Hello,

We run rented arc welding cells in some three hundred fabrication shops. We keep ownership and pay for every repair. For the next series we need a six-axis welding robot arm with a tilt and turn table in front of it, 400 sets a year. Controllers and 350 A power sources are ours already.

The arm must reach 1,717 mm from its waist axis to the wrist centre and carry 20 kg, centred up to 80 mm ahead of the flange and 50 mm beside its axis. Its three main axes should reach 150 degrees a second, and the torch should return within 0.1 mm. A second table often stands exactly behind the arm, which must reach it by swinging round either way. Our tools fit ISO 9409-1-40-4-M6, and our wire comes on 15 kg S 300 spools.

The table carries 200 kg, centred up to 200 mm above its face and 100 mm off its axis. It should be at least 440 mm across, tilt to vertical both ways and turn a full circle. People load it by hand, so its face may stand no higher than 650 mm above the floor. Welding current must not pass through bearings.

The cells stand on plain concrete, in spatter and dust, for two shifts a day. One set may weigh 1,000 kg at most, and draws no more than 4.8 kW from 200 V three-phase, welding aside. Our fitters must be able to change a motor of the three main arm axes or of the table on site, with that joint left together.

We aim at 30,000 euros a set without controller and power source. You build machinery from castings and plate. Your largest lathe swings 500 mm, and 400 sets will not pay for hard tooling above 5,000 euros a part.

Regards,
Head of Equipment

## Design

**What 20 kg at full stretch asks**

The links follow from the reach: 150 mm from waist to shoulder axis, a 760 mm lower arm, a 140 mm elbow offset and a 795 mm forearm. 150 + 760 + √(795² + 140²) = 1,717 mm. The flange lies 105 mm beyond the wrist centre.

With the tool centred 80 mm further out, the payload loads the shoulder with 20 × 9.81 × 1.75 = 343 N m. Arm, feeder and torch are about 90 kg, centred about 0.78 m out, which adds some 690 N m. The shoulder therefore holds about 1,030 N m. The elbow holds about 320 N m by the same estimate. The bend axis holds 20 × 9.81 × √(0.185² + 0.05²) = 38 N m, plus 1 or 2 for the wrist itself.

**Where the elbow's motor sits**

A parallel linkage could keep the elbow drive down at the shoulder. That would take 13.3 kg off the elbow and 13.3 × 9.81 × 0.76 = 99 N m off the shoulder. It would also add a rod and pivot bearings, which wear at the owner's cost, and limit how far the arm folds back. I put the motor inside the elbow housing and size the shoulder for it.

The shoulder gets a 3 kW motor and a 129:1 cycloidal reducer, rated 1,450 N m at the joint. The elbow gets 1.3 kW and 126:1, rated 412 N m. At 150 degrees a second the shoulder motor turns at 25 × 129 = 3,225 rpm, under its 4,000. Cycloidal and strain-wave reducers have little lost motion and carry the links on their own bearings. A worm gear would put its backlash straight into the torch position.

**An arm that swings fully round**

The waist motor drives a gear pair of 24 and 84 teeth and a hollow 36.75:1 reducer, 128.6:1 in all, rated 850 N m. The harness rises through the middle.

A fixed peg cannot stop this axis. A 40 mm dog at 160 mm radius already covers 14 degrees, so less than a full circle would remain. The dog throws over a rocking lever in the base instead, which stops the arm 2 degrees past 180 each way. A crash bends the lever, which is a cheap plate part. Whether it absorbs the arm's swing at full speed has to be worked out.

**Keeping the wrist slim**

A 400 W motor is 106 mm long. On the bend axis it would stick out beside the wrist and hit the work. Laid across the 110 mm wide forearm, two such motors drive the bend and flange axes by toothed belts. Strain-wave units of 80:1 and 50:1 give 44 and 21 N m. A pair of mitre gears turns the last drive through 90 degrees. The price is that bending the wrist also turns the flange a little, which the controller must take out.

The roll motor drives gears of 30 and 50 teeth and a hollow 50:1 unit, rated 75 N m.

**Tilting 200 kg without walls beside the work**

The table's face lies 127 mm above the tilt axis. The load's centre is then √(327² + 100²) = 342 mm from it, and asks 671 N m. Cradle and table add about 50. The elbow's reducer, at 412 N m, fails here, so the tilt has a larger one of 784 N m behind the same motor.

With the axis in the table's plane the torque would fall by more than a third, but the columns would rise some 130 mm beside the work, in the torch's way. As drawn, the higher column ends 5 mm above the table.

A cradle held at one end would put 200 × 9.81 × 0.324 = 636 N m of tipping on the reducer's face from the load alone. A second column with a ball bearing shares that. Its outer ring floats, so only the reducer locates the cradle.

The motor can under the cradle sweeps 310 mm below the axis, and the bed lies at 94 mm. An axis at 415 mm leaves 11 mm clear and puts the table 567 mm above the floor, with the 25 mm plate under the bed.

The turn axis needs 200 × 9.81 × 0.1 = 196 N m at worst. That is under half of what the elbow's complete drive gives, but that drive fits. Making it twice per set serves the cost aim and trims the owner's stock of spares.

**Keeping 350 A out of the bearings**

The table sits on a phenolic disc, with insulated screws on disc springs and dowels in phenolic cups. Four 24 mm copper-graphite brushes run on a copper ring under it: 350 / (4 × 4.52 cm²) = 19 A/cm². Torch, feeder and spool bracket are insulated from the arm too.

**Iron below, aluminium above**

Base, turret, bed, columns and cradle are sand-cast iron: cheap and stiff, and none of them hangs on the shoulder or the elbow. Lower arm, elbow housing, forearm and wrist body are A356, since iron weighs 2.7 times as much and the shoulder has to hold that weight. Wooden or resin patterns should keep within the tooling limit; dies would not. The castings have 1.3 degrees of draft in most places and stock on machined faces. Milling leaves some edge square round the elbow's buffer seats, where it can cut a fitter. It is filed round by hand, which the model doesn't show.

The lower arm is a closed box with 8 mm walls, thicker near its foot. At its slim top, 125 × 51 mm, the section modulus is about 72 cm³. Even the shoulder's full peak of 3,900 N m there would give 54 MPa, a little more with the rounded corners. Sand-cast A356 yields at about 140 MPa in T6, a temper that the model doesn't name yet. Fatigue, with the waist's twist and the notches at the plug holes, is still to be calculated.

Most flat steel pieces are laser cut, and most round ones turned. The table is a 498 mm steel disc, as large as the lathe allows.

**Standing on plain concrete**

The shoulder's peak torque of 3,900 N m, plus 110 × 9.81 × 0.15 from the weight of arm and payload, tips the robot with about 4,100 N m. On the foot's 335 mm bolt square that pulls 6.1 kN on each of two bolts, or 8.7 kN on one when the arm points over a corner. A steel plate with M16 anchors 680 by 770 mm apart brings this to 3.0 and 4.0 kN. Both plates are 25 mm thick and weigh about 262 kg. At 40 mm they would add 157 kg, and the set would pass 1,000 kg.

**Cables that twist**

The harness makes a loose turn of about 1 m under the base, which takes the waist's 180 degrees. It then runs through the turret and the hollow lower arm, and along the roll axis. It is gripped before and behind each joint that it crosses. The conduit and the torch lead hang in loops, and the welding return lies in one on the floor.

**Assembly and repairs**

Base, waist reducer and turret are joined first, then shoulder drive, lower arm, elbow and the bench-built forearm. On the positioner the cradle is lowered onto a steel hub on the tilt reducer and screwed from above.

The waist motor lifts out of its well. Elbow, tilt and turn motors leave from behind, under covers; for the turn motor the cradle is first tilted to 90 degrees, since the bed is in the way below. For the shoulder motor the spool holder comes off first. The brakes are in the motors, so the link must be propped, at whatever angle the motor failed. The shoulder, elbow, tilt and turn joints each need an adjustable prop or strap that holds 1,030, 320, 720 and 196 N m with the motor out; where it grips has to be worked out. Encoder backup boards come out on their own lids, still plugged in.

**Check against the brief**

- Reach 1,717 mm: met.
- 20 kg payload: met by rating; about 1,030 of 1,450 N m at the shoulder, 320 of 412 at the elbow, 39 of 75 at the roll, 39 of 44 at the bend, 10 of 21 at the flange.
- 150 degrees a second: met by the drives, 170 to 175; missed under the power cap when shoulder and elbow lift at full stretch while the positioner moves: 2.8 / 3.5 × 150 = 120 at best. The positioner would have to wait, which the owner must be asked; other moves under the cap are to be tested.
- Return within 0.1 mm: to be tested.
- Half a turn either way: met at the joint; the slack of the hoses on the floor is to be tested.
- Tool flange and S 300 spool: met; 50 mm spigot and four M6 on a 40 mm circle, 50 mm hub in a bore of at least 50.5.
- 200 kg on the table: met by rating in turn, 196 of 412 N m; not shown in tilt, where about 720 of 784 N m leaves 8% on a guess for cradle and table. Their moment must be taken from the model; above 113 N m the tilt needs a larger reducer.
- Table 498 mm across, face at 567 mm, tilt 90 degrees each way, full turn: met.
- No current through bearings: met by layout; insulation to be tested.
- Plain concrete: not shown; the owner must give the slabs' thickness and strength, and the anchors' pull is to be calculated for a run into the shoulder's stop too.
- Spatter and two-shift duty: to be tested, and the reducers' life calculated.
- Mass: met by estimate, 870 kg.
- 4.8 kW at 200 V: missed when shoulder and elbow lift at full stretch and 150 degrees a second while the positioner moves: (1,030 + 320) × 2.62 = 3.5 kW before losses, and the positioner's 2 make it 5.5; the supply is laid out for 2.8 for the arm and 2 for the positioner, which are estimates. The owner's controller must cap the drives' total; whether it can is to be checked, and the lost speed is to be tested.
- Motors changed with the joint together: met by layout, but missed for safe work until the props and straps are there.
- Lathe swing: met.
- 30,000 euros and the tooling limit: not costed. The shared drive, sand castings and laser-cut plate serve them.

Weak spots remain. The shoulder buffers take 1,200 J against an estimated 1,130. That is too thin for the arm's last stop: larger buffers are needed, sized with the motor still driving, and longer along the arm, as are its dog and their lugs, since the harness's outlet bars taller ones. The tilt stop sees about 43 kN, which also reaches the reducer's bearing. That bearing carries the 200 kg, so its shock rating has to be checked, and a thicker ring fitted if it falls short; a softer one would only go flat on its post. Without a plinth the floor leaves only about 115 of the shoulder's 155 degrees forward. The cradle's thick top ring may hold a small shrinkage void; the foundry must feed or chill it, and the stress there is not yet known.

**Before anyone works under this arm or table**

The props and straps, the stops of waist, shoulder and tilt, the anchors and the power cap must all be settled before release. The model that follows has none of these changes.

design.py (build123d, millimetres) builds the pieces and their assembly, and ends with product, the parts list, where each made piece names the folder of its shop programs. Its other words: bodies: what moves as one, the first standing still; joins: how the copies of a body hold; joints: a tree, each at 0 in the pose drawn; stops: copies that meet at the end of a range; couples: gears, screws, belts and cables; followers: pushed along until they touch; springs: their two ends; cables: drawn only; order: each copy with the way it comes from, and how far; show: about six seconds of the product at work; stands: false if it is held, hung or bolted down; mounted: what a wall, door or bench holds; pushed: stays until it is moved on; yearly: how many are made in a year; spec: the ratings, loads, sizes and flows of such a product; drives: what moves each axis; tools: tool points with their payload. Part 1 of 5:

FILE: design.py
"""Six-axis arc welding robot (20 kg, reach 1,717) with a two-axis positioner (200 kg)."""
import math
from bisect import bisect
from collections import defaultdict
from contextlib import contextmanager
from dataclasses import dataclass
from functools import cache

from build123d import *


# ---------------------------------------------------------------- axes and pose
FLOOR_PLATE = 25
SHOULDER_OFFSET, SHOULDER_HEIGHT = 150, 505
LOWER_ARM, ELBOW_OFFSET, FOREARM, WRIST = 760, 140, 795, 105
ARM_LEAN, FOREARM_DROOP, WRIST_DROOP = 10, 27, 20
POSITIONER_AHEAD, TILT_HEIGHT = 1020, 415

X, Y, Z, ORIGIN = Vector(1, 0, 0), Vector(0, 1, 0), Vector(0, 0, 1), Vector(0, 0, 0)
SHOULDER = Vector(-SHOULDER_OFFSET, 0, SHOULDER_HEIGHT)
ELBOW = Z * LOWER_ARM
WRIST_CENTRE = -X * FOREARM
TILT = Z * TILT_HEIGHT

# The frame of each link. The arm points along -x; the lower arm rises along its z.
ROBOT = Pos(0, 0, FLOOR_PLATE)
LOWER = ROBOT * Pos(SHOULDER) * Rot(0, -ARM_LEAN, 0)
UPPER = LOWER * Pos(ELBOW) * Rot(0, ARM_LEAN - FOREARM_DROOP, 0)
FORE = UPPER * Pos(0, 0, ELBOW_OFFSET)
HAND = FORE * Pos(WRIST_CENTRE) * Rot(0, -WRIST_DROOP, 0)
POSITIONER = Pos(-POSITIONER_AHEAD, 0, FLOOR_PLATE)

# ---------------------------------------------------------------- shop standards
DRAFT, STOCK, LEAD_IN = 1.3, 3, 0.6
EDGE_BREAK, CAST_EDGE = 0.5, 8  # on edges that a hand meets: a cut chamfer, or a cast radius that outlasts the machining stock
PITCH = {3: 0.5, 4: 0.7, 5: 0.8, 6: 1, 8: 1.25, 10: 1.5, 12: 1.75, 16: 2}
TAP_DRILL = {3: 2.5, 4: 3.3, 5: 4.2, 6: 5, 8: 6.8, 10: 8.5, 12: 10.2, 16: 14}
CLEARANCE = {3: 3.4, 4: 4.5, 5: 5.5, 6: 6.6, 8: 9, 10: 11, 12: 13.5, 16: 17.5}
COUNTERBORE = {4: 8, 5: 10, 6: 11, 8: 15, 10: 18, 12: 20, 16: 26}
DRILL_POINT = 0.3  # length of a 118 degree point, in diameters
BEARING_PRESS = 0.02  # a bearing's seat is this much under its outer ring, and a journal half as much over its bore
GREASE_THREAD, BUFFER_STUD, OVERRUN = 8, (10, 20), 2
SMALL_PIN, PIN, LARGE_PIN = (4, 10), (6, 16), (10, 24)
THICK_WASHER = {6: (6.4, 11, 1.6), 10: (10.5, 25, 4), 16: (17, 40, 6)}  # hardened; they keep the heads of class 12.9 screws from sinking into cast aluminium
BUSH_HOLE, BUSH_FLANGE = {6: 8.5, 10: 13}, 2  # insulating bushes keep screws off the live metal
PARALLEL_KEY = {10: (3, 3, 1.8, 1.4), 14: (5, 5, 3, 2.3), 22: (6, 6, 3.5, 2.8), 35: (10, 8, 5, 3.3)}  # DIN 6885, by the shaft: width, height, depth in the shaft and in the hub


def slip_fit(bore):
    """The diameter of a spigot that slides into this bore."""
    return round(bore - 0.04 - bore / 2000, 2)


# ---------------------------------------------------------------- sketches and bodies
def polar(radius, degrees):
    return radius * math.cos(math.radians(degrees)), radius * math.sin(math.radians(degrees))


def facing(point, way):
    """A plane through the point; its x is the frame's x, or y where it faces along x."""
    way = Vector(way).normalized()
    return Plane(Vector(point), X - way * way.X if abs(way.X) < 0.99 else Y - way * way.Y, way)


def ring(centre, way, pcd, count, start=0):
    plane = facing(centre, way)
    return [plane.from_local_coords(polar(pcd / 2, start + 360 * k / count)) for k in range(count)]


def grid(xs, ys, zs):
    return [Vector(x, y, z) for x in xs for y in ys for z in zs]


def outline(circles, inset=0, plane=Plane.XY):
    """The face inside a band laid anticlockwise round circles (x, y, r); a negative r is a hollow, 0 a corner."""
    circles = [(x, y, r - inset) for x, y, r in circles]
    if len(circles) == 1:
        return Face(Wire.make_circle(circles[0][2], plane.shift_origin(plane.from_local_coords(circles[0][:2]))))
    spot = lambda c, heading: plane.from_local_coords((c[0] + c[2] * math.sin(heading), c[1] - c[2] * math.cos(heading)))
    pairs = list(zip(circles, circles[1:] + circles[:1]))
    headings = [math.atan2(b[1] - a[1], b[0] - a[0]) + math.asin((a[2] - b[2]) / math.dist(a[:2], b[:2])) for a, b in pairs]
    edges = []
    for (a, b), before, after in zip(pairs, headings[-1:] + headings, headings):
        if a[2]:
            sweep = (after - before) % math.tau if a[2] > 0 else -((before - after) % math.tau)
            edges.append(Edge.make_three_point_arc(spot(a, before), spot(a, before + sweep / 2), spot(a, after)))
        edges.append(Edge.make_line(spot(a, after), spot(b, after)))
    return Face(Wire(edges))


def corners(points):
    """The circles for a polygon whose points are (x, y) or (x, y, corner radius), in either order."""
    if sum(a[0] * b[1] - a[1] * b[0] for a, b in zip(points, points[1:] + points[:1])) < 0:
        points = points[::-1]
    circles = []
    for before, here, after in zip(points[-1:] + points, points, points[1:] + points[:1]):
        point, radius = Vector(*here[:2]), here[2] if len(here) > 2 else 0
        back, on = (Vector(*before[:2]) - point).normalized(), (Vector(*after[:2]) - point).normalized()
        centre = point + (back + on) * (radius / abs(on.cross(back).Z)) if radius else point
        circles.append((centre.X, centre.Y, math.copysign(radius, on.cross(back).Z)))
    return circles


def rectangle(u0, u1, v0, v1, radius=0):
    return corners([(u0, v0, radius), (u1, v0, radius), (u1, v1, radius), (u0, v1, radius)])


def square(side, radius=0, at=(0, 0)):
    return rectangle(at[0] - side / 2, at[0] + side / 2, at[1] - side / 2, at[1] + side / 2, radius)


SKETCH_PLANE = {"x": Plane.YZ, "y": Plane.XZ, "z": Plane.XY}  # outlines are (y, z), (x, z) and (x, y)
SENSE = {"x": 1, "y": -1, "z": 1}


def prism(axis, circles, start, end, inset=0, edge=0):
    """An outline drawn out along x, y or z, with both rims rounded by edge."""
    plane = SKETCH_PLANE[axis].offset(SENSE[axis] * start)
    with BuildPart() as body:
        extrude(outline(circles, inset, plane), amount=SENSE[axis] * (end - start), dir=plane.z_dir)
        if edge:
            fillet(body.faces().filter_by(plane).edges(), edge)
    return body.part


def drafted(axis, circles, parting, *ends, inset=0, draft=DRAFT):
    """A cast body, widest at the parting and drafted toward each end (place, edge radius)."""
    halves = []
    for end, radius in ends:
        with BuildPart() as half:
            extrude(outline(circles, inset), amount=abs(end - parting), dir=Z, taper=draft)
            if radius:
                fillet(half.faces().sort_by(Axis.Z)[-1].edges(), radius)
        upright = half.part if SENSE[axis] * (end - parting) > 0 else half.part.mirror(Plane.XY)
        halves.append(upright.transform_shape(SKETCH_PLANE[axis].offset(SENSE[axis] * parting).reverse_transform))
    return halves[0].fuse(*halves[1:]) if halves[1:] else halves[0]


def revolved(profile, at=ORIGIN, way=Z):
    """A round body from its half section: points (radius, height) or (radius, height, corner radius)."""
    plane = facing(at, way)
    section = outline(corners(profile), plane=Plane(plane.origin, plane.x_dir, -plane.y_dir))
    return Solid.revolve(section, 360, Axis(plane.origin, plane.z_dir))


def rod(d, start, end, at=ORIGIN, way=Z):
    return Solid.make_cylinder(d / 2, abs(end - start), facing(Vector(at) + Vector(way) * min(start, end), way))


def block(x0, x1, y0, y1, z0, z1):
    return Solid.make_box(abs(x1 - x0), abs(y1 - y0), abs(z1 - z0), Plane((min(x0, x1), min(y0, y1), min(z0, z1))))


def beyond(point, way):
    """All the stock outside a machined face."""
    return Solid.make_box(2400, 2400, 60, facing(point, way)).translate(-(facing(point, way).x_dir + facing(point, way).y_dir) * 1200)


def stepped(steps):
    """The corners of a turned contour from its steps (diameter, from, to)."""
    points = [(d / 2, z) for d, start, end in steps for z in (start, end)]
    return [p for k, p in enumerate(points) if k == 0 or p != points[k - 1]]


def half_section(outside, inside=(), chamfer=LEAD_IN):
    """Outside contour, then the bore backward, with a chamfer on every outside corner."""
    bore = stepped(inside) if inside else [(0, outside[0][1]), (0, outside[-1][2])]
    points, section = stepped(outside) + bore[::-1], []
    for before, here, after in zip(points[-1:] + points, points, points[1:] + points[:1]):
        back, on = Vector(*before) - Vector(*here), Vector(*after) - Vector(*here)
        if here[0] and chamfer and on.cross(back).Z > 0 and min(back.length, on.length) > 2.4 * chamfer:
            section += [tuple(Vector(*here) + leg.normalized() * chamfer)[:2] for leg in (back, on)]
        else:
            section.append(here)
    return section


def turned(outside, inside=(), chamfer=LEAD_IN):
    return revolved(half_section(outside, inside, chamfer))


def blended(rows, count):
    """Rows at even steps on a curve that passes through the given ones without overshoot."""
    rates = [[(v - u) / (b[0] - a[0]) for u, v in zip(a, b)] for a, b in zip(rows, rows[1:])]
    slopes = [rates[0], *([2 * p * q / (p + q) if p * q > 0 else 0 for p, q in zip(a, b)] for a, b in zip(rates, rates[1:])), rates[-1]]
    for i in range(count):
        place = rows[0][0] + (rows[-1][0] - rows[0][0]) * i / (count - 1)
        k = min(bisect([row[0] for row in rows], place), len(rows) - 1) - 1
        span = rows[k + 1][0] - rows[k][0]
        t = (place - rows[k][0]) / span
        yield [(1 + 2 * t) * (1 - t) ** 2 * a + t * (1 - t) ** 2 * span * p + t * t * (3 - 2 * t) * b + t * t * (t - 1) * span * q
               for a, b, p, q in zip(rows[k], rows[k + 1], slopes[k], slopes[k + 1])]


# ---------------------------------------------------------------- holes and seats
@dataclass
class Holes:
    """Like holes in one face. kind: tapped, plain, reamed or seat (a flat-bottomed bore); out points away from the metal."""
    kind: str
    points: list
    out: Vector
    d: float
    depth: float
    through: bool = False
    screw: int = 0
    sunk: float = 0
    chamfer: float = 0
    above: float = 0  # cast metal that may stand over the face
    onward: float = 0  # the drill goes on this far behind the thread, as a grease way
    spot: float = 0  # a counterbore that takes a washer

    @property
    def drill(self):
        return TAP_DRILL[self.d] if self.kind == "tapped" else self.d - (0.2 if self.d < 13 else 0.5) if self.kind == "reamed" else self.d

    @property
    def drill_depth(self):
        return self.depth + (self.onward or (0 if self.through else 3 * PITCH[self.d] if self.kind == "tapped" else 1.5 if self.kind == "reamed" else 0))

    @property
    def counterbore(self):
        return self.spot or COUNTERBORE[self.screw]

    def cutters(self):
        r, mouth = self.d / 2, self.counterbore / 2 if self.sunk else self.d / 2 + self.chamfer
        wall = [(mouth, self.above), (mouth, -self.sunk), (r, -self.sunk - self.chamfer), (r, -self.depth)]
        if self.through or self.kind == "seat":
            floor = [(0, -self.depth)]
        else:
            floor = [(self.drill / 2, -self.depth), (self.drill / 2, -self.drill_depth), (0, -self.drill_depth - DRILL_POINT * self.drill)]
        profile = list(dict.fromkeys([(0, self.above), *wall, *floor]))
        return [revolved(profile, point, self.out) for point in self.points]

    def threads(self):
        return [{"male": False, "d": self.d, "pitch": PITCH[self.d], "from": p, "to": p - self.out * self.depth} for p in self.points]


def tapped(points, out, size, depth, through=False, above=0, onward=0, chamfer=0):
    return Holes("tapped", points, out, size, depth, through, size, chamfer=chamfer, above=above, onward=onward)


def clearance(points, out, size, depth, sunk=0, above=0, spot=0):
    return Holes("plain", points, out, CLEARANCE[size], depth, True, size, sunk, above=above, spot=spot)


def drilled(points, out, d, depth, through=True, above=0):
    return Holes("plain", points, out, d, depth, through, above=above)


def reamed(points, out, d, depth, through=False):
    return Holes("reamed", points, out, d, depth, through)


def seat(centre, out, d, depth, chamfer=LEAD_IN, through=False):
    return Holes("seat", [Vector(centre)], out, d, depth, through, chamfer=chamfer)


def grease_port(mouth, out, depth, above=0):
    """An M8 thread for a nipple or a vent plug, drilled on into the chamber"""
    if depth <= 2.5 * GREASE_THREAD + 4:
        return tapped([mouth], out, GREASE_THREAD, depth, True, above)
    return tapped([mouth], out, GREASE_THREAD, 12, above=above, onward=depth - 12)


def pin_hole(centre, out, spot, pin, through=0):
    """For the diamond pin (diameter, length) that clocks a link on its reducer; spot is its place beside the centre."""
    return reamed([Vector(centre) + spot], out, pin[0], through or pin[1] / 2 + 0.5, bool(through))


@dataclass
class Notch:
    """A zero notch, which runs from its round end along way and out at a rim. A gauge key enters both notches of an axis only at its zero"""
    end: Vector
    out: Vector
    way: Vector
    long: float
    deep: float = 5
    wide: float = 6

    def cutters(self):
        with BuildPart() as slot:
            with BuildSketch(Plane(self.end + self.way * self.long / 2 + self.out, self.way, self.out)):
                SlotCenterToCenter(self.long, self.wide)
            extrude(amount=-self.deep - 1)
        return [slot.part]


@dataclass
class Stop:
    """Where the dog of the lower arm meets a buffer, 2 degrees past the joint's range.
    A place is given along the arm from the buffer's middle, and ahead of the buffer's seat in the way that the arm swings."""
    centre: Vector
    angle: float  # of the arm from +z toward +x
    sense: int
    reach: float
    flank: float
    y: float

    @property
    def ahead(self):
        return Vector(polar(self.sense, self.angle)[0], 0, -polar(self.sense, self.angle)[1])

    def spot(self, along, ahead):
        x, z = polar(self.reach + along, 90 - self.angle)
        return self.centre + Vector(x, self.y, z) + self.ahead * (self.flank + ahead)

    def corner(self, along, ahead, radius):
        return self.spot(along, ahead).X, self.spot(along, ahead).Z, radius

    def patch(self, half, start, end, radius):
        return corners([self.corner(along, ahead, radius) for along, ahead in ((-half, start), (half, start), (half, end), (-half, end))])

    @property
    def thread(self):
        return tapped([self.spot(0, 0)], -self.ahead, BUFFER_STUD[0], BUFFER_STUD[1] + 3)


def keyway(shaft):
    """Width of the hub's keyway and its depth from the axis."""
    wide, _, _, deep = PARALLEL_KEY[shaft]
    return wide, shaft / 2 + deep


def keyway_slot(shaft, start, end):
    wide, deep = keyway(shaft)
    return block(0, deep, -wide / 2, wide / 2, start, end)


def shaft_key(shaft, start, end):
    """A round-ended key, as it lies in the +x side of its shaft."""
    wide, high, sunk, _ = PARALLEL_KEY[shaft]
    return prism("x", [(0, start + wide / 2, wide / 2), (0, end - wide / 2, wide / 2)], shaft / 2 - sunk, shaft / 2 - sunk + high)


def cut(*features):
    """Takes holes and seats out of the part being built."""
    for feature in features:
        add(feature.cutters(), mode=Mode.SUBTRACT)


def moved_to(points, **place):
    """The same points on another face: moved_to(points, z=20)."""
    return [Vector(place.get("x", p.X), place.get("y", p.Y), place.get("z", p.Z)) for p in points]


# ---------------------------------------------------------------- catalogue sizes of the drives
@dataclass
class Servo:
    """A housed AC servo motor: flange on z = 0, shaft toward +z."""
    side: int
    pcd: int
    screw: int
    flange: int
    pilot: float
    pilot_high: int
    shaft: int
    shoulder: float
    shaft_long: int
    key_long: int
    end_screw: int
    stator: int
    brake: int
    brake_d: int
    cap: int
    cap_d: int
    rotor_d: int


LARGE = Servo(174, 200, 12, 18, 114.3, 3, 35, 5, 55, 40, 8, 135, 35, 150, 38, 100, 104)
MEDIUM = Servo(130, 145, 8, 12, 110, 5, 22, 7, 40, 25, 8, 86, 32, 116, 48, 92, 78)
SMALL = Servo(60, 70, 5, 6, 50, 3, 14, 3.5, 14, 10, 5, 62, 28, 48, 16, 44, 34)  # with the short shaft that is sold for robots


@dataclass
class Cycloidal:
    """A cycloidal reducer: the seat of its case on z = 0, the output toward +z."""
    outer: int
    flange: int
    pcd: int
    screw: int
    screws: int
    spigot: int
    spigot_long: int
    rear: int
    nose: int
    output: int
    face: int
    output_pcd: int
    output_screw: int
    output_screws: int
    sleeve: int
    output_start: float
    pin: tuple

    @property
    def pin_spot(self):
        """Between two of the output's screws."""
        return -X * self.output_pcd / 2


WAIST_UNIT = Cycloidal(250, 25, 233, 10, 14, 199, 14, 14, 199, 170, 58, 142, 12, 9, 108, 0, LARGE_PIN)
SHOULDER_UNIT = Cycloidal(280, 22, 260, 12, 12, 240, 19, 62, 230, 204, 42, 150, 16, 6, 50, 30, LARGE_PIN)
JOINT_UNIT = Cycloidal(159, 20, 141, 8, 12, 118, 20, 20, 118, 100, 38, 76, 10, 8, 35, 22.5, PIN)  # elbow and turn
TILT_UNIT = Cycloidal(189, 20, 172, 8, 16, 140, 20, 28, 140, 110, 38, 88, 12, 8, 35, 22.5, PIN)  # its 784 N m tilt 200 kg whose centre is up to 240 over the table
BASE_FLANGE, JOINT_SEAL = 16, (JOINT_UNIT.sleeve, 50, 8)
VENT_AT, VENT_WAY = -8, 12  # the vent in the motor base's pilot, and the hole in the housing by which it is reached


@dataclass
class MotorBase:
    """It carries a reducer and a 1.3 kW motor: the housing's seat on z = 0, the reducer toward +z."""
    name: str
    reducer: str
    unit: Cycloidal
    d: int
    pilot: int
    pcd: int
    motor: int
    vent_angle: int

    @property
    def seal(self):
        return JOINT_SEAL[1], 11 - self.motor, 11 - self.motor + JOINT_SEAL[2]

    @property
    def well(self):
        """The bore for the reducer."""
        u, floor = self.unit, self.seal[2]
        step = VENT_AT - GREASE_THREAD / 2 - 2
        return [(u.spigot - 12, floor, step), (u.spigot, step, BASE_FLANGE)] if u.rear > u.spigot_long else [(u.spigot, floor, BASE_FLANGE)]

    @property
    def steps(self):
        pilot_end, start = MEDIUM.pilot_high + 0.5 - self.motor, self.seal[1]
        return ([(self.pilot - 2, -self.motor, -17), (slip_fit(self.pilot), -17, 0), (self.d, 0, BASE_FLANGE)],
                [(MEDIUM.pilot, -self.motor, pilot_end), (self.unit.sleeve + 3, pilot_end, start), self.seal, *self.well])

    @property
    def holes(self):
        """For the screws of the base itself, of the reducer and of the motor."""
        u = self.unit
        return [clearance(ring(Z * BASE_FLANGE, Z, self.pcd, 8, 22.5), Z, 8, BASE_FLANGE, sunk=8.5), tapped(ring(Z * BASE_FLANGE, Z, u.pcd, u.screws, 180 / u.screws), Z, u.screw, 17),
                tapped(ring(-Z * self.motor, -Z, MEDIUM.pcd, 4, 45), -Z, MEDIUM.screw, 15)]

    @property
    def vent(self):
        way = Vector(*polar(1, self.vent_angle))
        return grease_port(way * slip_fit(self.pilot) / 2 + Z * VENT_AT, way, (self.pilot - self.unit.spigot) / 2 + 1)

    @property
    def input(self):
        """The motor, its face from the reducer's seat, and the length of the input gear's screw."""
        return MEDIUM, -BASE_FLANGE - self.motor, 35


JOINT_BASE = MotorBase("Motor base", "Joint", JOINT_UNIT, d=210, pilot=172, pcd=190, motor=30, vent_angle=-30)
TILT_BASE = MotorBase("Tilt motor base", "Tilt", TILT_UNIT, d=226, pilot=188, pcd=206, motor=38, vent_angle=-45)
JOINT_FACE = BASE_FLANGE + JOINT_UNIT.face  # from the housing's seat to the output's face
OUTPUT_PILOT = 5
STOP_D, STOP_SUNK, STOP_SCREW, STOP_BOSS = 45, 55, 10, (85, 73)  # the tilt's stop is a post that is screwed into a bored boss of the column
BUFFER_D, BUFFER_BORE, HUB_FLARE = 72, 36, 40  # the ring on that post, and the slant of the tilt hub's flanks, which meet it
FIXTURE = 6.6  # drain holes, by which the large castings are also screwed to the machine table


# ================================================================ floor plates
FOOT, FOOT_BOLTS, FOOT_THICK = 375, 335, 20
FOOT_POINTS = grid((-FOOT_BOLTS / 2, FOOT_BOLTS / 2), (-FOOT_BOLTS / 2, FOOT_BOLTS / 2), [0])
BED_POINTS = grid((-205, 205), (-290, 205), [0])
ROBOT_ANCHORS = grid((-530, 240), (-340, 340), [0])
POSITIONER_ANCHORS = grid((-292, 292), (-440, 275), [0])
ROBOT_PLATE, POSITIONER_PLATE = rectangle(-600, 300, -420, 420, 12), rectangle(-350, 350, -500, 330, 12)
ROBOT_PLATE_HOLES = [tapped(FOOT_POINTS, Z, 16, FLOOR_PLATE, True), clearance(ROBOT_ANCHORS, Z, 16, FLOOR_PLATE)]
POSITIONER_PLATE_HOLES = [tapped(BED_POINTS, Z, 16, FLOOR_PLATE, True), clearance(POSITIONER_ANCHORS, Z, 16, FLOOR_PLATE)]


def floor_plate(shape, holes):
    with BuildPart() as plate:
        extrude(outline(shape), amount=-FLOOR_PLATE, dir=Z)
        chamfer(plate.faces().sort_by(Axis.Z)[-1].edges(), EDGE_BREAK)
        cut(*holes)
    return plate.part


def make_robot_plate():
    return floor_plate(ROBOT_PLATE, ROBOT_PLATE_HOLES)


def make_positioner_plate():
    return floor_plate(POSITIONER_PLATE, POSITIONER_PLATE_HOLES)


# ================================================================ base
BASE_R, BASE_HIGH, BASE_WALL, BASE_REAR = 206, 148, 15, 275
TURRET_UNDER = 152
WAIST_FACE = TURRET_UNDER - WAIST_UNIT.face
BASE_FLOOR = (70, 92)
TUBE_D, TUBE_BORE, TUBE_FLANGE, TUBE_LIP = 70, 60, 84, 4
SHEET, GROMMET_HOLE = 2.5, 44
PANEL_WIDE, PANEL_HIGH, PANEL_MIDDLE, PANEL_PAD = 230, 78, 54, 96  # connector plate
BOARD_AT = Vector(6, 0, 0)
PLATE_POINTS, LID_POINTS = (grid(xs, (-32, 32), [0]) for xs in ((-106, 106), [BOARD_AT.X]))
PANEL_SCREWS = PLATE_POINTS + LID_POINTS
PANEL_WINDOW = rectangle(-98, 98, PANEL_MIDDLE - 25, PANEL_MIDDLE + 25, 8)
POWER_SOCKET, ENCODER_SOCKET, POWER_WINDOW = Vector(-70, 0, 0), Vector(75, 0, 0), 62
BASE_PANEL = Plane((BASE_REAR, 0, PANEL_MIDDLE), Y, X)
BASE_FOOT_HOLES = drilled(moved_to(FOOT_POINTS, z=FOOT_THICK), Z, 18, FOOT_THICK)
BASE_DRAINS = drilled(ring(Z * BASE_FLOOR[1], Z, 320, 4, 45), Z, FIXTURE, BASE_FLOOR[1] - BASE_FLOOR[0])
BASE_OUTPUT_HOLES = clearance(ring(Z * BASE_FLOOR[0], -Z, WAIST_UNIT.output_pcd, WAIST_UNIT.output_screws), -Z, WAIST_UNIT.output_screw, WAIST_FACE - BASE_FLOOR[0], sunk=2)
BASE_BOSS = seat(Z * (WAIST_FACE + 4), Z, WAIST_UNIT.output, 4)
BASE_SEATS = [BASE_BOSS, seat(Z * WAIST_FACE, Z, TUBE_FLANGE, TUBE_LIP)]
BASE_PANEL_HOLES = tapped([BASE_PANEL.from_local_coords(p) for p in PANEL_SCREWS], X, 5, 12, True)
BASE_PIN = pin_hole(Z * WAIST_FACE, Z, WAIST_UNIT.pin_spot, WAIST_UNIT.pin)
BASE_NOTCH = Notch(Vector(-195, 0, BASE_HIGH), Z, -X, 12)
WAIST_GREASE_WAY = Vector(*polar(54, 100))  # the waist is filled from below, by a line from the connector box, and vents through the turret's deck
BASE_GREASE_PORTS = [grease_port(WAIST_GREASE_WAY + Z * BASE_FLOOR[0], -Z, WAIST_FACE - BASE_FLOOR[0]), tapped([Vector(215, 131.5, 34)], Y, 10, 16, True)]
BASE_CLIP_HOLE = tapped([Vector(135, -100, BASE_FLOOR[0])], -Z, 6, 12)

# The waist's stop: a dog under the turret throws a lever over in its slot, so that the waist turns 2 degrees past 180 each way. A crash bends the lever.
LEVER_PIVOT, LEVER_BAR, LEVER_LONG, LEVER_EYE, LEVER_SWING, LEVER_PIN = Vector(-160, 0, 24), 25, 124, 20, 20, (20, 120)
LEVER_SLOT, LEVER_FORK, WAIST_DOG_D, WAIST_DOG_SUNK, WAIST_DOG_LONG = LEVER_BAR + 3, LEVER_BAR + 0.6, 40, 16, 36
BASE_PIVOT_HOLE = Holes("reamed", [Vector(-239, 0, LEVER_PIVOT.Z)], -X, LEVER_PIN[0], LEVER_PIN[1], True, above=1)
LEVER_HOLE = drilled([X * LEVER_BAR / 2], X, LEVER_PIN[0] + 0.5, LEVER_BAR)


def make_stop_lever():
    half = LEVER_BAR / 2
    with BuildPart() as lever:
        add(prism("x", [(0, 0, LEVER_EYE), (half + 10, 24, -10), (half - 4, LEVER_LONG - 4, 4), (4 - half, LEVER_LONG - 4, 4), (-half - 10, 24, -10)], -half, half))
        cut(LEVER_HOLE)
    return lever.part


def lever_slot():
    edge = lambda z: (z - LEVER_PIVOT.Z) * math.tan(math.radians(LEVER_SWING)) + LEVER_BAR / 2 / math.cos(math.radians(LEVER_SWING))
    low, high = BASE_FLOOR[0] - 1, BASE_FLOOR[1] + 1
    return prism("x", corners([(-edge(low), low), (edge(low), low), (edge(high), high), (-edge(high), high)]), LEVER_PIVOT.X - LEVER_SLOT / 2, LEVER_PIVOT.X + LEVER_SLOT / 2)


@cache
def base_casting():
    with BuildPart() as body:
        add(drafted("z", [(0, 0, BASE_R)], -STOCK, (BASE_HIGH, 3)))
        add(drafted("z", square(FOOT, 20), -STOCK, (FOOT_THICK, 3)))
        add(drafted("z", rectangle(120, BASE_REAR + 5, -132, 132, 12), -STOCK, (BASE_HIGH - 2, 8)))  # connector box
        add(drafted("z", rectangle(-240, -170, -28, 28, 10), -STOCK, (BASE_HIGH - 6, 6)))  # boss of the stop lever's pin
    return body.part


@cache
def base_room():
    inner, (under, over), boss = BASE_R - BASE_WALL, BASE_FLOOR, WAIST_FACE + 4 + STOCK
    with BuildPart() as room:
        add(revolved([(0, -STOCK), (inner + 2, -STOCK), (inner, under, 8), (TUBE_BORE / 2 + 1, under), (TUBE_BORE / 2 + 1, boss), (96, boss),
                      (99, over, 3), (inner - 2, over, 8), (inner - 3, BASE_HIGH), (0, BASE_HIGH)]))
        add(prism("y", corners([(150, -STOCK), (BASE_REAR - 12, -STOCK), (BASE_REAR - 12, 132, 8), (BASE_R + 2, 132, 8), (BASE_R + 2, under - 4), (150, under - 4)]), -116, 116))
        add([prism("x", PANEL_WINDOW, BASE_REAR - 20, BASE_REAR + 8), rod(POWER_WINDOW, -20, 8, BASE_PANEL.from_local_coords(POWER_SOCKET), X)])
        cheek = [(0, LEVER_PIVOT.Z, LEVER_EYE), (24, under + 1, 0), (-24, under + 1, 0)]
        gap = LEVER_FORK / 2 - 2
        add([prism("x", cheek, -BASE_R, LEVER_PIVOT.X - gap), prism("x", cheek, LEVER_PIVOT.X + gap, BASE_PIVOT_HOLE.points[0].X + LEVER_PIN[1])], mode=Mode.SUBTRACT)
        add(lever_slot())
    return room.part


def make_base():
    with BuildPart() as base:
        add(base_casting())
        add(base_room(), mode=Mode.SUBTRACT)
        add([beyond(ORIGIN, -Z), rod(210, WAIST_FACE + 4, WAIST_FACE + 12)], mode=Mode.SUBTRACT)
        add([block(BASE_REAR, BASE_REAR + 10, -140, 140, -5, PANEL_PAD), block(LEVER_PIVOT.X - LEVER_FORK / 2, LEVER_PIVOT.X + LEVER_FORK / 2, -30, 30, 0, BASE_FLOOR[0] - 0.5)], mode=Mode.SUBTRACT)
        cut(*BASE_SEATS, BASE_FOOT_HOLES, BASE_DRAINS, BASE_OUTPUT_HOLES, BASE_PANEL_HOLES)
        cut(BASE_PIN, BASE_NOTCH, *BASE_GREASE_PORTS, BASE_CLIP_HOLE, BASE_PIVOT_HOLE)
    return base.part


# ================================================================ turret
RIM_R, RIM_TOP, PEDESTAL_HALF, PEDESTAL_TOP = 210, 178, 125, 337
HOUSING_R, HOUSING_NEAR, HOUSING_FAR, TURRET_STOCK = 149, -110, 96, 5.8
SHOULDER_MOTOR_Y, SHOULDER_WEB = -20, 8
WAIST_MODULE, WAIST_PINION, WAIST_GEAR = 2, 24, 84
WAIST_MOTOR = Vector(WAIST_MODULE * (WAIST_PINION + WAIST_GEAR) / 2, 0, 226)
TURRET_GROOVE, WAIST_CHAMBER, WAIST_SEAL, WAIST_SEAL_TOP = 170, 208, (TUBE_D, 90, 7), 223
WAIST_BEARING, WAIST_BEARING_Z = (80, 100, 10), 205  # bearing 6816 carries the centre gear's outer end, and the reducer its inner one
WAIST_BOSS, WAIST_BEARING_TOP = WAIST_BEARING_Z + 1, WAIST_BEARING_Z + WAIST_BEARING[2] + 0.3
SHOULDER_SEAL = (SHOULDER_UNIT.sleeve, 68, 8)
SHOULDER_RANGE, HOUSING_BACK, LUG_TOP, LIFTING_PAD = (-110, 155), HOUSING_FAR + STOCK, 147, 165
SHOULDER_DOG, DOG_TIP = (26, 146, 212), 105  # the dog's half width and its span along the arm; it covers the buffer's whole face
# Stretched out with 20 kg at full speed, arm and rotor bring 930 J, and their weight adds 200 J over the buffer's stroke
SHOULDER_BUFFER, BUFFER_PLATE, BUFFER_SCREWS = (64, 42, 80), 4, (-18, 18)  # along the arm, along the axis and high; its steel foot
SHOULDER_STOPS = [Stop(SHOULDER, -end + sense * OVERRUN, sense, sum(SHOULDER_DOG[1:]) / 2, SHOULDER_DOG[0] + SHOULDER_BUFFER[2], DOG_TIP + SHOULDER_BUFFER[1] / 2)
                  for end, sense in zip(SHOULDER_RANGE, (1, -1))]
BUFFER_BEDS, BUFFER_BED = [stop.patch(SHOULDER_BUFFER[0] / 2 + 11, -SHOULDER_BUFFER[2] - 8, 0, 11) for stop in SHOULDER_STOPS], DOG_TIP - 2
TURRET_BUFFER_HOLES = [tapped([stop.spot(along, 0) for along in BUFFER_SCREWS], -stop.ahead, 6, 16) for stop in SHOULDER_STOPS]
HARNESS_WINDOW = Vector(-50, PEDESTAL_HALF, 262)
SPOOL_SCREWS = grid((8, 122), [-PEDESTAL_HALF], (232, 288))
SHOULDER_POCKET = square(LARGE.side + 10, 30, (SHOULDER.X, SHOULDER.Z))
SHOULDER_SPOT = square(LARGE.side + 4, 22, (SHOULDER.X, SHOULDER.Z))
WAIST_SPOT = square(MEDIUM.side + 4, 12, (WAIST_MOTOR.X, 0))
TURRET_DRAINS = drilled(ring(Z * TURRET_GROOVE, Z, 322, 2, 72) + ring(Z * TURRET_GROOVE, Z, 322, 2, 108), -Z, FIXTURE, 28)
TURRET_UNDERSIDE = [seat(Z * TURRET_UNDER, -Z, WAIST_UNIT.spigot, WAIST_UNIT.spigot_long + 1), seat(Z * WAIST_BEARING_TOP, -Z, WAIST_SEAL[1], WAIST_SEAL_TOP - WAIST_BEARING_TOP),
                    tapped(ring(Z * TURRET_UNDER, -Z, WAIST_UNIT.pcd, WAIST_UNIT.screws, 180 / WAIST_UNIT.screws), -Z, WAIST_UNIT.screw, 17.5)]
TURRET_BEARING = [seat(Z * (WAIST_BOSS - STOCK), -Z, 124, STOCK, 0), seat(Z * WAIST_BOSS, -Z, WAIST_BEARING[1] + 0.02, WAIST_BEARING_TOP - WAIST_BOSS)]  # the boss's face; H7
TURRET_WELL = [seat(WAIST_MOTOR, Z, MEDIUM.pilot, MEDIUM.pilot_high + 1), seat(WAIST_MOTOR - Z * 6, Z, 58, 37, 0), seat(WAIST_MOTOR - Z * 43, Z, 31, 11, 0),
               tapped(ring(WAIST_MOTOR, Z, MEDIUM.pcd, 4, 45), Z, MEDIUM.screw, 12)]
TURRET_FAR = [seat(SHOULDER + Y * HOUSING_FAR, Y, SHOULDER_UNIT.spigot, SHOULDER_UNIT.spigot_long + 1), seat(SHOULDER + Y * SHOULDER_WEB, Y, *SHOULDER_SEAL[1:]),
              tapped(ring(SHOULDER + Y * HOUSING_FAR, Y, SHOULDER_UNIT.pcd, SHOULDER_UNIT.screws, 15), Y, SHOULDER_UNIT.screw, 21)]
TURRET_RECESS = seat(SHOULDER + Y * HOUSING_BACK, Y, SHOULDER_UNIT.outer + 4, STOCK, 0)
WAIST_DOG = Vector(-LEVER_PIVOT.X, 0, TURRET_UNDER + WAIST_DOG_SUNK)
TURRET_DOG_SEAT = [seat(WAIST_DOG - Z * WAIST_DOG_SUNK, -Z, WAIST_DOG_D, WAIST_DOG_SUNK), tapped([WAIST_DOG], -Z, 12, 25)]
TURRET_NOTCHES = [Notch(Vector(-195, 0, TURRET_UNDER), -Z, -X, 20), Notch(SHOULDER + Vector(0, HOUSING_BACK, LIFTING_PAD - 12), Y, Z, 13)]
TURRET_EYEBOLT = tapped([SHOULDER + Vector(0, 30, LIFTING_PAD - 0.7)], Z, 16, 28, above=1)  # for the lifting eye
TURRET_NEAR = [seat(SHOULDER + Y * SHOULDER_MOTOR_Y, -Y, LARGE.pilot, LARGE.pilot_high + 1)]
TURRET_MOTOR_HOLES = tapped(ring(SHOULDER + Y * SHOULDER_MOTOR_Y, -Y, LARGE.pcd, 4, 45), -Y, LARGE.screw, SHOULDER_WEB - SHOULDER_MOTOR_Y, True)
TURRET_SPOOL_HOLES = tapped(SPOOL_SCREWS, -Y, 10, 17.5)
TURRET_BUSH_SEAT = drilled([HARNESS_WINDOW], Y, GROMMET_HOLE, 45, above=1)
WAIST_DECK = WAIST_MOTOR.Z + STOCK
WAIST_VENT, TURRET_CLAMP_HOLE = grease_port(Vector(22, 70, WAIST_DECK), Z, WAIST_DECK - WAIST_CHAMBER), tapped([Vector(22, -52, WAIST_DECK)], Z, 6, 12)
SHOULDER_VENT = grease_port(SHOULDER + Y * 20 + (X + Z).normalized() * (HOUSING_R - 1), (X + Z).normalized(), 36, above=1)


@cache
def turret_casting():
    x, z = SHOULDER.X, SHOULDER.Z
    housing = [(x, z, HOUSING_R), (x - 86, z + 94, 58), (x - 70, z - 55, 74), (x - 5, z - 158, 26), (x + 70, z - 165, 26)]
    with BuildPart() as rim:
        add(revolved([(0, 140), (RIM_R, 140), (RIM_R, RIM_TOP, 5), (190, RIM_TOP + 2, 3), (187, RIM_TOP + 13, 5), (0, RIM_TOP + 24)]))
        add(drafted("y", rectangle(-260, 260, TURRET_UNDER - TURRET_STOCK, 260, 8), 0, (-215, 0), (215, 0), draft=1.05), mode=Mode.INTERSECT)
    with BuildPart() as pedestal:
        add(drafted("y", rectangle(-177, 196, 160, PEDESTAL_TOP, 16), 0, (-PEDESTAL_HALF, 12), (PEDESTAL_HALF, 12)))
        add(drafted("y", rectangle(-187, -150, 262, 300, 14), 0, (-PEDESTAL_HALF + 10, 9), (PEDESTAL_HALF - 10, 9)))  # band across the front
        add(rod(2 * RIM_R - 14, 150, 350), mode=Mode.INTERSECT)
    with BuildPart() as body:
        add(rim.part)
        add(pedestal.part)
        add(drafted("y", housing, 0, (HOUSING_NEAR, 16), (HOUSING_BACK, 0)))
        add(drafted("y", rectangle(x - 28, x + 28, z + 130, z + LIFTING_PAD, 8), 0, (-40, 6), (HOUSING_BACK, 0)))
        add(drafted("y", [(x - 38, z - 165, 19), (x - 30, z - 130, 27)], 0, (-24, 12), (HOUSING_BACK, 0)))  # boss under the front buffer
        add([drafted("y", stop.patch(38, -6, 49, 8), 0, (LUG_TOP, 3)) for stop in SHOULDER_STOPS])  # lugs behind the buffers
    return body.part


@cache
def turret_room():
    deck, unit = WAIST_DECK, SHOULDER_UNIT
    with BuildPart() as room:
        add(prism("z", corners([(-36, -100, 15), (180, -100, 55), (180, 100, 55), (-36, 100, 15)]), deck, PEDESTAL_TOP + 28))  # motor well
        add(prism("y", corners([(-163, 194, 12), (-104, 194, 12), (-104, deck, 10), (-20, deck), (-20, 322), (-70, 322), (-85, 372, 12), (-163, 372, 12)]), -84, 82))
        add(prism("y", corners([(-163, 350), (-80, 335), (-56, 394, 12), (-163, 394, 12)]), -84, -10))
        add(rod(GROMMET_HOLE - 4, 70, PEDESTAL_HALF + 1, HARNESS_WINDOW - Y * PEDESTAL_HALF, Y))
        add(revolved([(0, 140), (96, 140), (96, 164), (90, 164), (89, WAIST_CHAMBER, 2), (60, WAIST_CHAMBER), (59, WAIST_BOSS - STOCK), (37, WAIST_BOSS - STOCK),
                      (37, deck), (0, deck)]))  # gear chamber
        add(revolved([(136, 140), (186, 140), (183, TURRET_GROOVE, 8), (139, TURRET_GROOVE, 8)]))
        add(rod(76, 140, TURRET_GROOVE, X * WAIST_DOG.X), mode=Mode.SUBTRACT)  # pad of the waist's dog
        add(drafted("y", SHOULDER_POCKET, HOUSING_NEAR, (SHOULDER_MOTOR_Y - STOCK, 0), inset=-2))
        add(revolved([(0, -30), (28, -30), (28, SHOULDER_WEB), (unit.spigot / 2 - 5, SHOULDER_WEB, 4), (unit.spigot / 2 - 3, HOUSING_FAR + STOCK), (0, HOUSING_FAR + STOCK)], SHOULDER, Y))
    return room.part


def make_turret():
    with BuildPart() as turret:
        add(turret_casting())
        add(turret_room(), mode=Mode.SUBTRACT)
        add(beyond(Z * TURRET_UNDER, -Z), mode=Mode.SUBTRACT)
        add([prism("y", bed, BUFFER_BED, LUG_TOP) for bed in BUFFER_BEDS], mode=Mode.SUBTRACT)
        add(prism("z", WAIST_SPOT, WAIST_MOTOR.Z, WAIST_MOTOR.Z + 5), mode=Mode.SUBTRACT)
        add(prism("y", SHOULDER_SPOT, SHOULDER_MOTOR_Y - 5, SHOULDER_MOTOR_Y), mode=Mode.SUBTRACT)
        cut(*TURRET_UNDERSIDE, *TURRET_BEARING, *TURRET_WELL, *TURRET_FAR, *TURRET_NEAR, TURRET_MOTOR_HOLES, TURRET_SPOOL_HOLES, TURRET_DRAINS, TURRET_BUSH_SEAT)
        cut(TURRET_RECESS, *TURRET_DOG_SEAT, *TURRET_NOTCHES, TURRET_EYEBOLT, TURRET_CLAMP_HOLE, WAIST_VENT, SHOULDER_VENT, *TURRET_BUFFER_HOLES)
    return turret.part


# ================================================================ lower arm
ARM_INNER, ARM_PARTING, ARM_WALL, ARM_PAD, HUB_OUTER = 150, 157, 8, 255, 196
ARM_ROWS = [(45, 92, 186), (105, 86, 214), (170, 81, 252), (240, 78, 252), (360, 73, 252), (470, 68, 252), (548, 65, 252), (600, 64, 216), (660, 63, 204), (735, 60, 188)]  # z, half width, outer y
ELBOW_SEAT = 62
SHOULDER_FACE, ELBOW_FACE = HOUSING_FAR + SHOULDER_UNIT.face, ELBOW_SEAT + JOINT_FACE
SHOULDER_FLOOR, ELBOW_FLOOR = SHOULDER_FACE + 24, ELBOW_FACE + 19  # under the screw heads
ARM_COVER = rectangle(-44, 44, 172, 544, 24)
ARM_PAD_FOOT, ARM_PAD_MARGIN = ARM_PAD - 18, 1.5  # the cover's pad is this much wider at its foot
ARM_WINDOWS, ARM_WINDOW = (224, 492), 56  # two round holes for the harness leave the box closed, so that it bears the waist's twist
ARM_COVER_HOLES = tapped(grid((-36, 36), [ARM_PAD], (200, 305, 411, 516)), Y, 5, 14, True)
CORE_PLUG = 24
ARM_PLUG_HOLES = drilled([Vector(-32, ARM_INNER, 490), Vector(-42, ARM_INNER, 378)], -Y, CORE_PLUG, ARM_WALL + 2)
ARM_SEATS = [seat(Y * (SHOULDER_FACE - OUTPUT_PILOT), -Y, SHOULDER_UNIT.output, OUTPUT_PILOT), seat(ELBOW + Y * (ELBOW_FACE - OUTPUT_PILOT), -Y, JOINT_UNIT.output, OUTPUT_PILOT)]
ARM_SHOULDER_HOLES, ARM_ELBOW_HOLES = (
    clearance(ring(floor, Y, unit.output_pcd, unit.output_screws, unit.output_start), Y, unit.output_screw, thick, sunk=2, spot=THICK_WASHER[unit.output_screw][1] + 1)
    for unit, floor, thick in ((SHOULDER_UNIT, Y * SHOULDER_FLOOR, 24), (JOINT_UNIT, ELBOW + Y * ELBOW_FLOOR, 19)))
ARM_PINS = [pin_hole(face, -Y, unit.pin_spot, unit.pin) for unit, face in ((SHOULDER_UNIT, Y * SHOULDER_FACE), (JOINT_UNIT, ELBOW + Y * ELBOW_FACE))]
ARM_GREASE_PORTS = [grease_port(Y * SHOULDER_FLOOR, Y, 24), grease_port(ELBOW + Y * ELBOW_FLOOR, Y, 19)]
ELBOW_DOG = (50, 118)  # the elbow's dog is a pad under the hub: its half width and its reach
ELBOW_ZERO = Vector(polar(1, 130)[0], 0, polar(1, 130)[1])  # the way from the elbow's axis to its zero notches
ARM_NOTCHES = [Notch(Vector(0, DOG_TIP, SHOULDER_DOG[1] + 8), -Y, Z, 62), Notch(ELBOW + Y * ARM_INNER + ELBOW_ZERO * 112, -Y, ELBOW_ZERO, 18)]
ARM_PANELS = [[(-52, 528), (-8, 528), (-8, 634), (-50, 634)], [(6, 548), (50, 548), (50, 634), (6, 634)],
              [(-66, 128), (-33, 140), (-33, 218), (-64, 218)], [(33, 140), (66, 128), (64, 218), (33, 218)]]


def arm_beam(wall=0, rows=ARM_ROWS):
    sections = []
    for z, half, outer in blended(rows, 24):
        near, far = (7, 22) if not wall else (4, 15)
        half, low, high = half - wall, ARM_INNER + wall, outer - wall
        lean = (high - far - low - near) * math.tan(math.radians(1.5))
        circles = [(near - half, low + near, near), (half - near, low + near, near), (half - lean - far, high - far, far), (far + lean - half, high - far, far)]
        sections.append(outline(circles, plane=Plane.XY.offset(z)).outer_wire())
    return Solid.make_loft(sections)


@cache
def lower_arm_casting():
    low, high = SHOULDER_FACE - OUTPUT_PILOT - STOCK, ELBOW_FACE - OUTPUT_PILOT - STOCK
    with BuildPart() as body:
        add(arm_beam())
        add(revolved([(0, low), (118, low, CAST_EDGE), (124, ARM_PARTING), (121, 174, 20), (106, HUB_OUTER, 8), (0, HUB_OUTER)], way=Y))
        add(revolved([(0, high), (80, high, CAST_EDGE), (86, ARM_PARTING), (84, 168, 20), (64, HUB_OUTER, 8), (0, HUB_OUTER)], ELBOW, Y))
        add(drafted("y", ARM_COVER, ARM_PAD_FOOT, (ARM_PAD + STOCK, 0), inset=-ARM_PAD_MARGIN))
        dog = rectangle(-SHOULDER_DOG[0], SHOULDER_DOG[0], *SHOULDER_DOG[1:], 5)
        add([drafted("y", dog, ARM_INNER + 3, (DOG_TIP, 2), inset=-0.7), drafted("y", dog, ARM_INNER + 1, (ARM_INNER - 3, 0), inset=-4.4, draft=45)])
        add(drafted("y", rectangle(-ELBOW_DOG[0], ELBOW_DOG[0], LOWER_ARM - ELBOW_DOG[1], LOWER_ARM - 55, 5), ARM_INNER + 3, (high + STOCK + 1, 2), inset=-0.7))
        root, tip = ELBOW + ELBOW_ZERO * 70, ELBOW + ELBOW_ZERO * 110
        add(drafted("y", [(root.X, root.Z, 24), (tip.X, tip.Z, 14)], ARM_PARTING, (ARM_INNER, 2), (ARM_PARTING + 8, 4)))  # ear of the zero notch
        for panel in ARM_PANELS:
            add(drafted("y", corners([(x, z, 7) for x, z in panel]), ARM_INNER - 1, (ARM_INNER + 3, 0), draft=25), mode=Mode.SUBTRACT)
        add(revolved([(0, SHOULDER_FLOOR), (98.5, SHOULDER_FLOOR, 2), (100, 225), (0, 225)], way=Y), mode=Mode.SUBTRACT)
        for centre, face in ((ORIGIN, SHOULDER_FACE), (ELBOW, ELBOW_FACE)):  # grease pocket behind each reducer
            add(revolved([(0, face - OUTPUT_PILOT - STOCK), (24, face - OUTPUT_PILOT - STOCK), (22, face + 7, 3), (0, face + 7)], centre, Y), mode=Mode.SUBTRACT)
    return body.part


@cache
def lower_arm_room():
    with BuildPart() as room:
        add(arm_beam(ARM_WALL, [(135, 83, 231), *ARM_ROWS[2:-2], (672, 62.5, 201)]))
        add(prism("x", corners([(ARM_INNER, 130), (ARM_INNER + 24, 130), (ARM_INNER + 24, 216, 8), (ARM_INNER, 246)]), -90, 90), mode=Mode.SUBTRACT)  # the wall is thicker behind the dog
        add(prism("x", corners([(214, 130), (ARM_PAD, 130), (ARM_PAD, 196), (ARM_PAD - 9, 196)]), -90, 90), mode=Mode.SUBTRACT)  # and as thick as the cover's pad, which it feeds from the hub
        add([rod(ARM_WINDOW, ARM_PAD - 30, ARM_PAD + STOCK, Z * z, Y) for z in ARM_WINDOWS])
        add(revolved([(0, ELBOW_FLOOR), (54, ELBOW_FLOOR, 2), (56, 225), (0, 225)], ELBOW, Y))
    return room.part


def make_lower_arm():
    with BuildPart() as arm:
        add(lower_arm_casting())
        add(lower_arm_room(), mode=Mode.SUBTRACT)
        add(beyond(Y * ARM_PAD, Y), mode=Mode.SUBTRACT)
        chamfer(arm.faces().sort_by(Axis.Y)[-1].outer_wire().edges(), EDGE_BREAK)
        for hub, d in zip(ARM_SEATS, (260, 180)):
            add(rod(d, 0, 6, hub.points[0], -Y), mode=Mode.SUBTRACT)
        cut(*ARM_SEATS, ARM_SHOULDER_HOLES, ARM_ELBOW_HOLES, *ARM_PINS, *ARM_NOTCHES, *ARM_GREASE_PORTS, ARM_COVER_HOLES, ARM_PLUG_HOLES)
    return arm.part

ARM_GROMMETS = [Vector(0, ARM_PAD + SHEET, z) for z in ARM_WINDOWS]
ARM_COVER_SCREWS = clearance(moved_to(ARM_COVER_HOLES.points, y=ARM_PAD + SHEET), Y, 5, SHEET)


def make_arm_cover():
    with BuildPart() as cover:
        add(prism("y", ARM_COVER, ARM_PAD, ARM_PAD + SHEET))
        chamfer(cover.faces().sort_by(Axis.Y)[-1].edges(), EDGE_BREAK)
        cut(ARM_COVER_SCREWS, drilled(ARM_GROMMETS, Y, GROMMET_HOLE, SHEET))
    return cover.part


# ================================================================ elbow housing
ELBOW_R, ELBOW_NEAR, ELBOW_BOSS, ELBOW_FAR, ELBOW_PARTING = 107, -106, -100, 72, -15
ELBOW_FRONT, ELBOW_REAR, ELBOW_PAD = -128, 104, 219
ROLL_POINTS = grid([0], (-89, 58), (-61, 61))
USER_SOCKET = Vector(-92, ELBOW_NEAR, 78)
ELBOW_GROMMET = Vector(-70, ELBOW_FAR, 172)
ELBOW_RANGE, ELBOW_BUFFER = (-80, 160), (40, 30)  # from the forearm square to the lower arm; the buffers' diameter and length
ELBOW_STOPS = [Stop(ORIGIN, 180 - end + sense * OVERRUN, sense, ELBOW_DOG[1] - ELBOW_BUFFER[0] / 2 - 2, ELBOW_DOG[0] + ELBOW_BUFFER[1], LUG_TOP - ELBOW_BUFFER[0] / 2)
               for end, sense in zip(ELBOW_RANGE, (1, -1))]
ELBOW_FLANKS = [stop.patch(34, -24, 0, 11) for stop in ELBOW_STOPS]
ELBOW_NOTCH = Notch(Y * LUG_TOP + ELBOW_ZERO * 118, Y, ELBOW_ZERO, 40)
LUG_RIMS = [*ELBOW_FLANKS, [(p.X, p.Z, ELBOW_NOTCH.wide / 2) for p in (ELBOW_NOTCH.end, ELBOW_NOTCH.end + ELBOW_ZERO * ELBOW_NOTCH.long)]]  # the cuts in the lug's top
REAR_COVER, REAR_EDGE = rectangle(-72, 52, 72, 150, 10), (72, 166)  # the cover, and the stretch of its seat's far edge that is broken
BRACKET_POINTS = grid((-90, -44), (-62, -18), [ELBOW_PAD])
ELBOW_SEATS = [seat(Y * ELBOW_FAR, Y, JOINT_BASE.d + 2, ELBOW_FAR - ELBOW_SEAT, 0), seat(Y * ELBOW_SEAT, Y, JOINT_BASE.pilot, 17, through=True),
               tapped(ring(Y * ELBOW_SEAT, Y, JOINT_BASE.pcd, 8, 22.5), Y, 8, 16), seat(ELBOW_GROMMET, Y, GROMMET_HOLE, 16, 0, True)]
ELBOW_FRONT_HOLES = [tapped([p + Vector(ELBOW_FRONT, 0, ELBOW_OFFSET) for p in ROLL_POINTS], -X, 8, 18),
                     reamed([Vector(ELBOW_FRONT, -62, ELBOW_OFFSET + 61), Vector(ELBOW_FRONT, 30, ELBOW_OFFSET - 61)], -X, PIN[0], PIN[1] / 2)]
ELBOW_REAR_HOLES = tapped(grid([ELBOW_REAR], (-64, 44), (80, 142)), X, 5, 11)
ELBOW_TOP_HOLES = tapped(BRACKET_POINTS, Z, 8, 28, True)
ELBOW_SOCKET_HOLE = drilled([USER_SOCKET], -Y, 24, 16, False)
ELBOW_PLACE, ELBOW_VENT_TURN, ELBOW_MOTOR_TURN = facing(Y * ELBOW_SEAT, Y).location, 135, -45
ELBOW_RECESS = corners([(-125, 45), (-62, 45, 14), (-12, 96, 20), (42, 104, 20), (42, 230), (140, 230), (140, -130), (-125, -130)])
MOTOR_WAY_R, MOTOR_WAY_FLAT = 85, 97  # the motor leaves by an opening under the cover, with one of its sides along the opening's flat
MOTOR_WAY = [[(0, 0, MOTOR_WAY_R)], corners([(MOTOR_WAY_FLAT * x, MOTOR_WAY_FLAT * z) for x, z in ((0, 1), (-1, 0), (-1, -1), (1, -1), (1, 1))])]
ELBOW_COVER_HOLES = tapped([Vector(x, ELBOW_BOSS, z) for x, z in (polar(95, 60 - 64 * k) for k in range(5))], -Y, 4, 10)


def vent_access(base, place, radius):
    """The hole through a housing to the vent of the motor base that lies at this place."""
    mouth, centre = ((place * Pos(*polar(r, base.vent_angle), VENT_AT)).position for r in (radius, 0))
    return drilled([mouth], (mouth - centre).normalized(), VENT_WAY, radius - base.pilot / 2 + 1, above=1)


ELBOW_VENT = vent_access(JOINT_BASE, ELBOW_PLACE * Rot(0, 0, ELBOW_VENT_TURN), ELBOW_R - 1.6)


@cache
def elbow_housing_casting():
    side = [(0, 0, ELBOW_R), (ELBOW_REAR - 16, 146, 22), (-72, 166, 51), (ELBOW_FRONT + 8, 203, 14), (ELBOW_FRONT + 8, 72, 14), (-132, 38, -16)]
    with BuildPart() as body:
        add(drafted("y", side, ELBOW_PARTING, (ELBOW_NEAR, 11), (ELBOW_FAR, 3)))
        down, up = ELBOW_STOPS
        lug = [down.corner(21, -4.5, 4), down.corner(-21, -4.5, 4), up.corner(-21, -4.5, 4), up.corner(22, -4.5, 4), (ELBOW_FRONT + 2, 142, 40)]
        add(drafted("y", corners(lug), ELBOW_FAR - 1, (LUG_TOP, 2)))  # lug between the buffers
        add(revolved([(0, ELBOW_FAR), (ELBOW_R, ELBOW_FAR), (ELBOW_R + 2, LUG_TOP), (0, LUG_TOP)], way=Y), mode=Mode.SUBTRACT)
        add(drafted("y", rectangle(-118, -28, 195, ELBOW_PAD + 4.5, 5), ELBOW_PARTING, (-80, 0), (4, 0)))  # pad of the feeder bracket
        add(drafted("y", ELBOW_RECESS, ELBOW_NEAR - 1, (ELBOW_BOSS, 0), draft=20), mode=Mode.SUBTRACT)
        with BuildPart(mode=Mode.SUBTRACT):  # the rear corner falls away above the lobe
            add(prism("z", corners([(38, ELBOW_NEAR), (125, ELBOW_NEAR), (125, -72)]), 40, 230))
            add(drafted("y", [(0, 0, ELBOW_R + 8)], ELBOW_PARTING, (-120, 0)), mode=Mode.SUBTRACT)
            add(drafted("y", [(66, 58, 41)], ELBOW_PARTING, (-120, 0)), mode=Mode.SUBTRACT)
        add(drafted("y", [(23, 138, 9), (36, 168, 9)], ELBOW_BOSS + 2, (ELBOW_NEAR, 3)))  # rib on the near face
    return body.part


@cache
def elbow_housing_room():
    lip = JOINT_BASE.pilot / 2 - STOCK
    with BuildPart() as room:
        add(revolved([(0, -90), (90, -90, 4), (90, ELBOW_SEAT - 16), (lip, ELBOW_SEAT - 16), (lip, ELBOW_FAR), (0, ELBOW_FAR)], way=Y))
        add(prism("y", MOTOR_WAY[0], ELBOW_NEAR - 2, -88) & prism("y", MOTOR_WAY[1], ELBOW_NEAR - 2, -88))
        add(prism("y", rectangle(40, 91, 24, 80, 14), -84, -44))  # for the motor's leads
        add(prism("y", corners([(-100, 66, 10), (-40, 50, 10), (36, 66, 10), (36, 173, 10), (-62, 201, 30), (-100, 200, 10)]), -96, 34, edge=6))
        add(prism("y", corners([(20, 60, 8), (88, 60, 8), (88, 156, 8), (20, 176, 8)]), -74, 32))
        add(prism("y", corners([(-97, 122, 10), (70, 122, 10), (70, 162, 10), (-62, 201, 30), (-97, 200, 10)]), 20, 63))
        add(prism("x", rectangle(-95, 52, ELBOW_OFFSET - 49, ELBOW_OFFSET + 49, 10), ELBOW_FRONT - 8, -88))  # for the roll drive
        add(prism("x", rectangle(-54, 30, 88, 134, 10), 80, ELBOW_REAR + 8))  # to reach the plugs
    return room.part


def make_elbow_housing():
    with BuildPart() as housing:
        add(elbow_housing_casting())
        add(elbow_housing_room(), mode=Mode.SUBTRACT)
        add(beyond(X * ELBOW_FRONT, -X), mode=Mode.SUBTRACT)
        add([prism("y", flank, LUG_TOP - ELBOW_BUFFER[0] - 2, LUG_TOP) for flank in ELBOW_FLANKS], mode=Mode.SUBTRACT)
        add([drafted("y", rim, LUG_TOP + EDGE_BREAK, (LUG_TOP - 2 * EDGE_BREAK, 0), inset=-2 * EDGE_BREAK, draft=45) for rim in LUG_RIMS], mode=Mode.SUBTRACT)
        add([beyond(Z * ELBOW_PAD, Z), block(ELBOW_REAR, ELBOW_REAR + 10, -120, 80, 66, 200)], mode=Mode.SUBTRACT)
        add(prism("z", corners([(ELBOW_REAR - EDGE_BREAK, ELBOW_FAR), (ELBOW_REAR, ELBOW_FAR - EDGE_BREAK), (ELBOW_REAR + 1, ELBOW_FAR + 1)]), *REAR_EDGE), mode=Mode.SUBTRACT)
        cut(*ELBOW_SEATS, *ELBOW_FRONT_HOLES, ELBOW_REAR_HOLES, ELBOW_TOP_HOLES, ELBOW_SOCKET_HOLE, ELBOW_VENT, ELBOW_NOTCH)
        cut(ELBOW_COVER_HOLES, *[stop.thread for stop in ELBOW_STOPS])
    return housing.part


ELBOW_COVER_SCREWS = clearance(moved_to(ELBOW_COVER_HOLES.points, y=ELBOW_BOSS - SHEET), -Y, 4, SHEET)
ELBOW_COVER_R, ELBOW_COVER_WINDOW = 102, [(0, 0, MEDIUM.cap_d / 2 + 2), (16, 63, -16), (-7, 69, 4)]  # round the encoder's cap, with a notch


def make_elbow_cover():
    with BuildPart() as cover:
        with BuildSketch(Plane.XZ.offset(-ELBOW_BOSS)):
            Circle(ELBOW_COVER_R)
            add(outline(ELBOW_RECESS, 3.5), mode=Mode.INTERSECT)
            add(outline(ELBOW_COVER_WINDOW), mode=Mode.SUBTRACT)
        extrude(amount=SHEET)
        cut(ELBOW_COVER_SCREWS)
    return cover.part


REAR_COVER_SCREWS = clearance(moved_to(ELBOW_REAR_HOLES.points, x=ELBOW_REAR + SHEET), X, 5, SHEET)


def make_rear_cover():
    with BuildPart() as cover:
        add(prism("x", REAR_COVER, ELBOW_REAR, ELBOW_REAR + SHEET))
        cut(REAR_COVER_SCREWS)
    return cover.part


# ================================================================ roll housing, about the roll axis
ROLL_PLATE, ROLL_SEAT, ROLL_RING, ROLL_FACE = -154, -162, -212, -226  # x of the plate's front, the reducer's seat, its output ring and its face
ROLL_BODY, ROLL_OUTER, ROLL_PCD, ROLL_OUTPUT_PCD, ROLL_PILOT, ROLL_PIN = 118, 142, 100, 132, 110, 63  # strain-wave unit of size 32
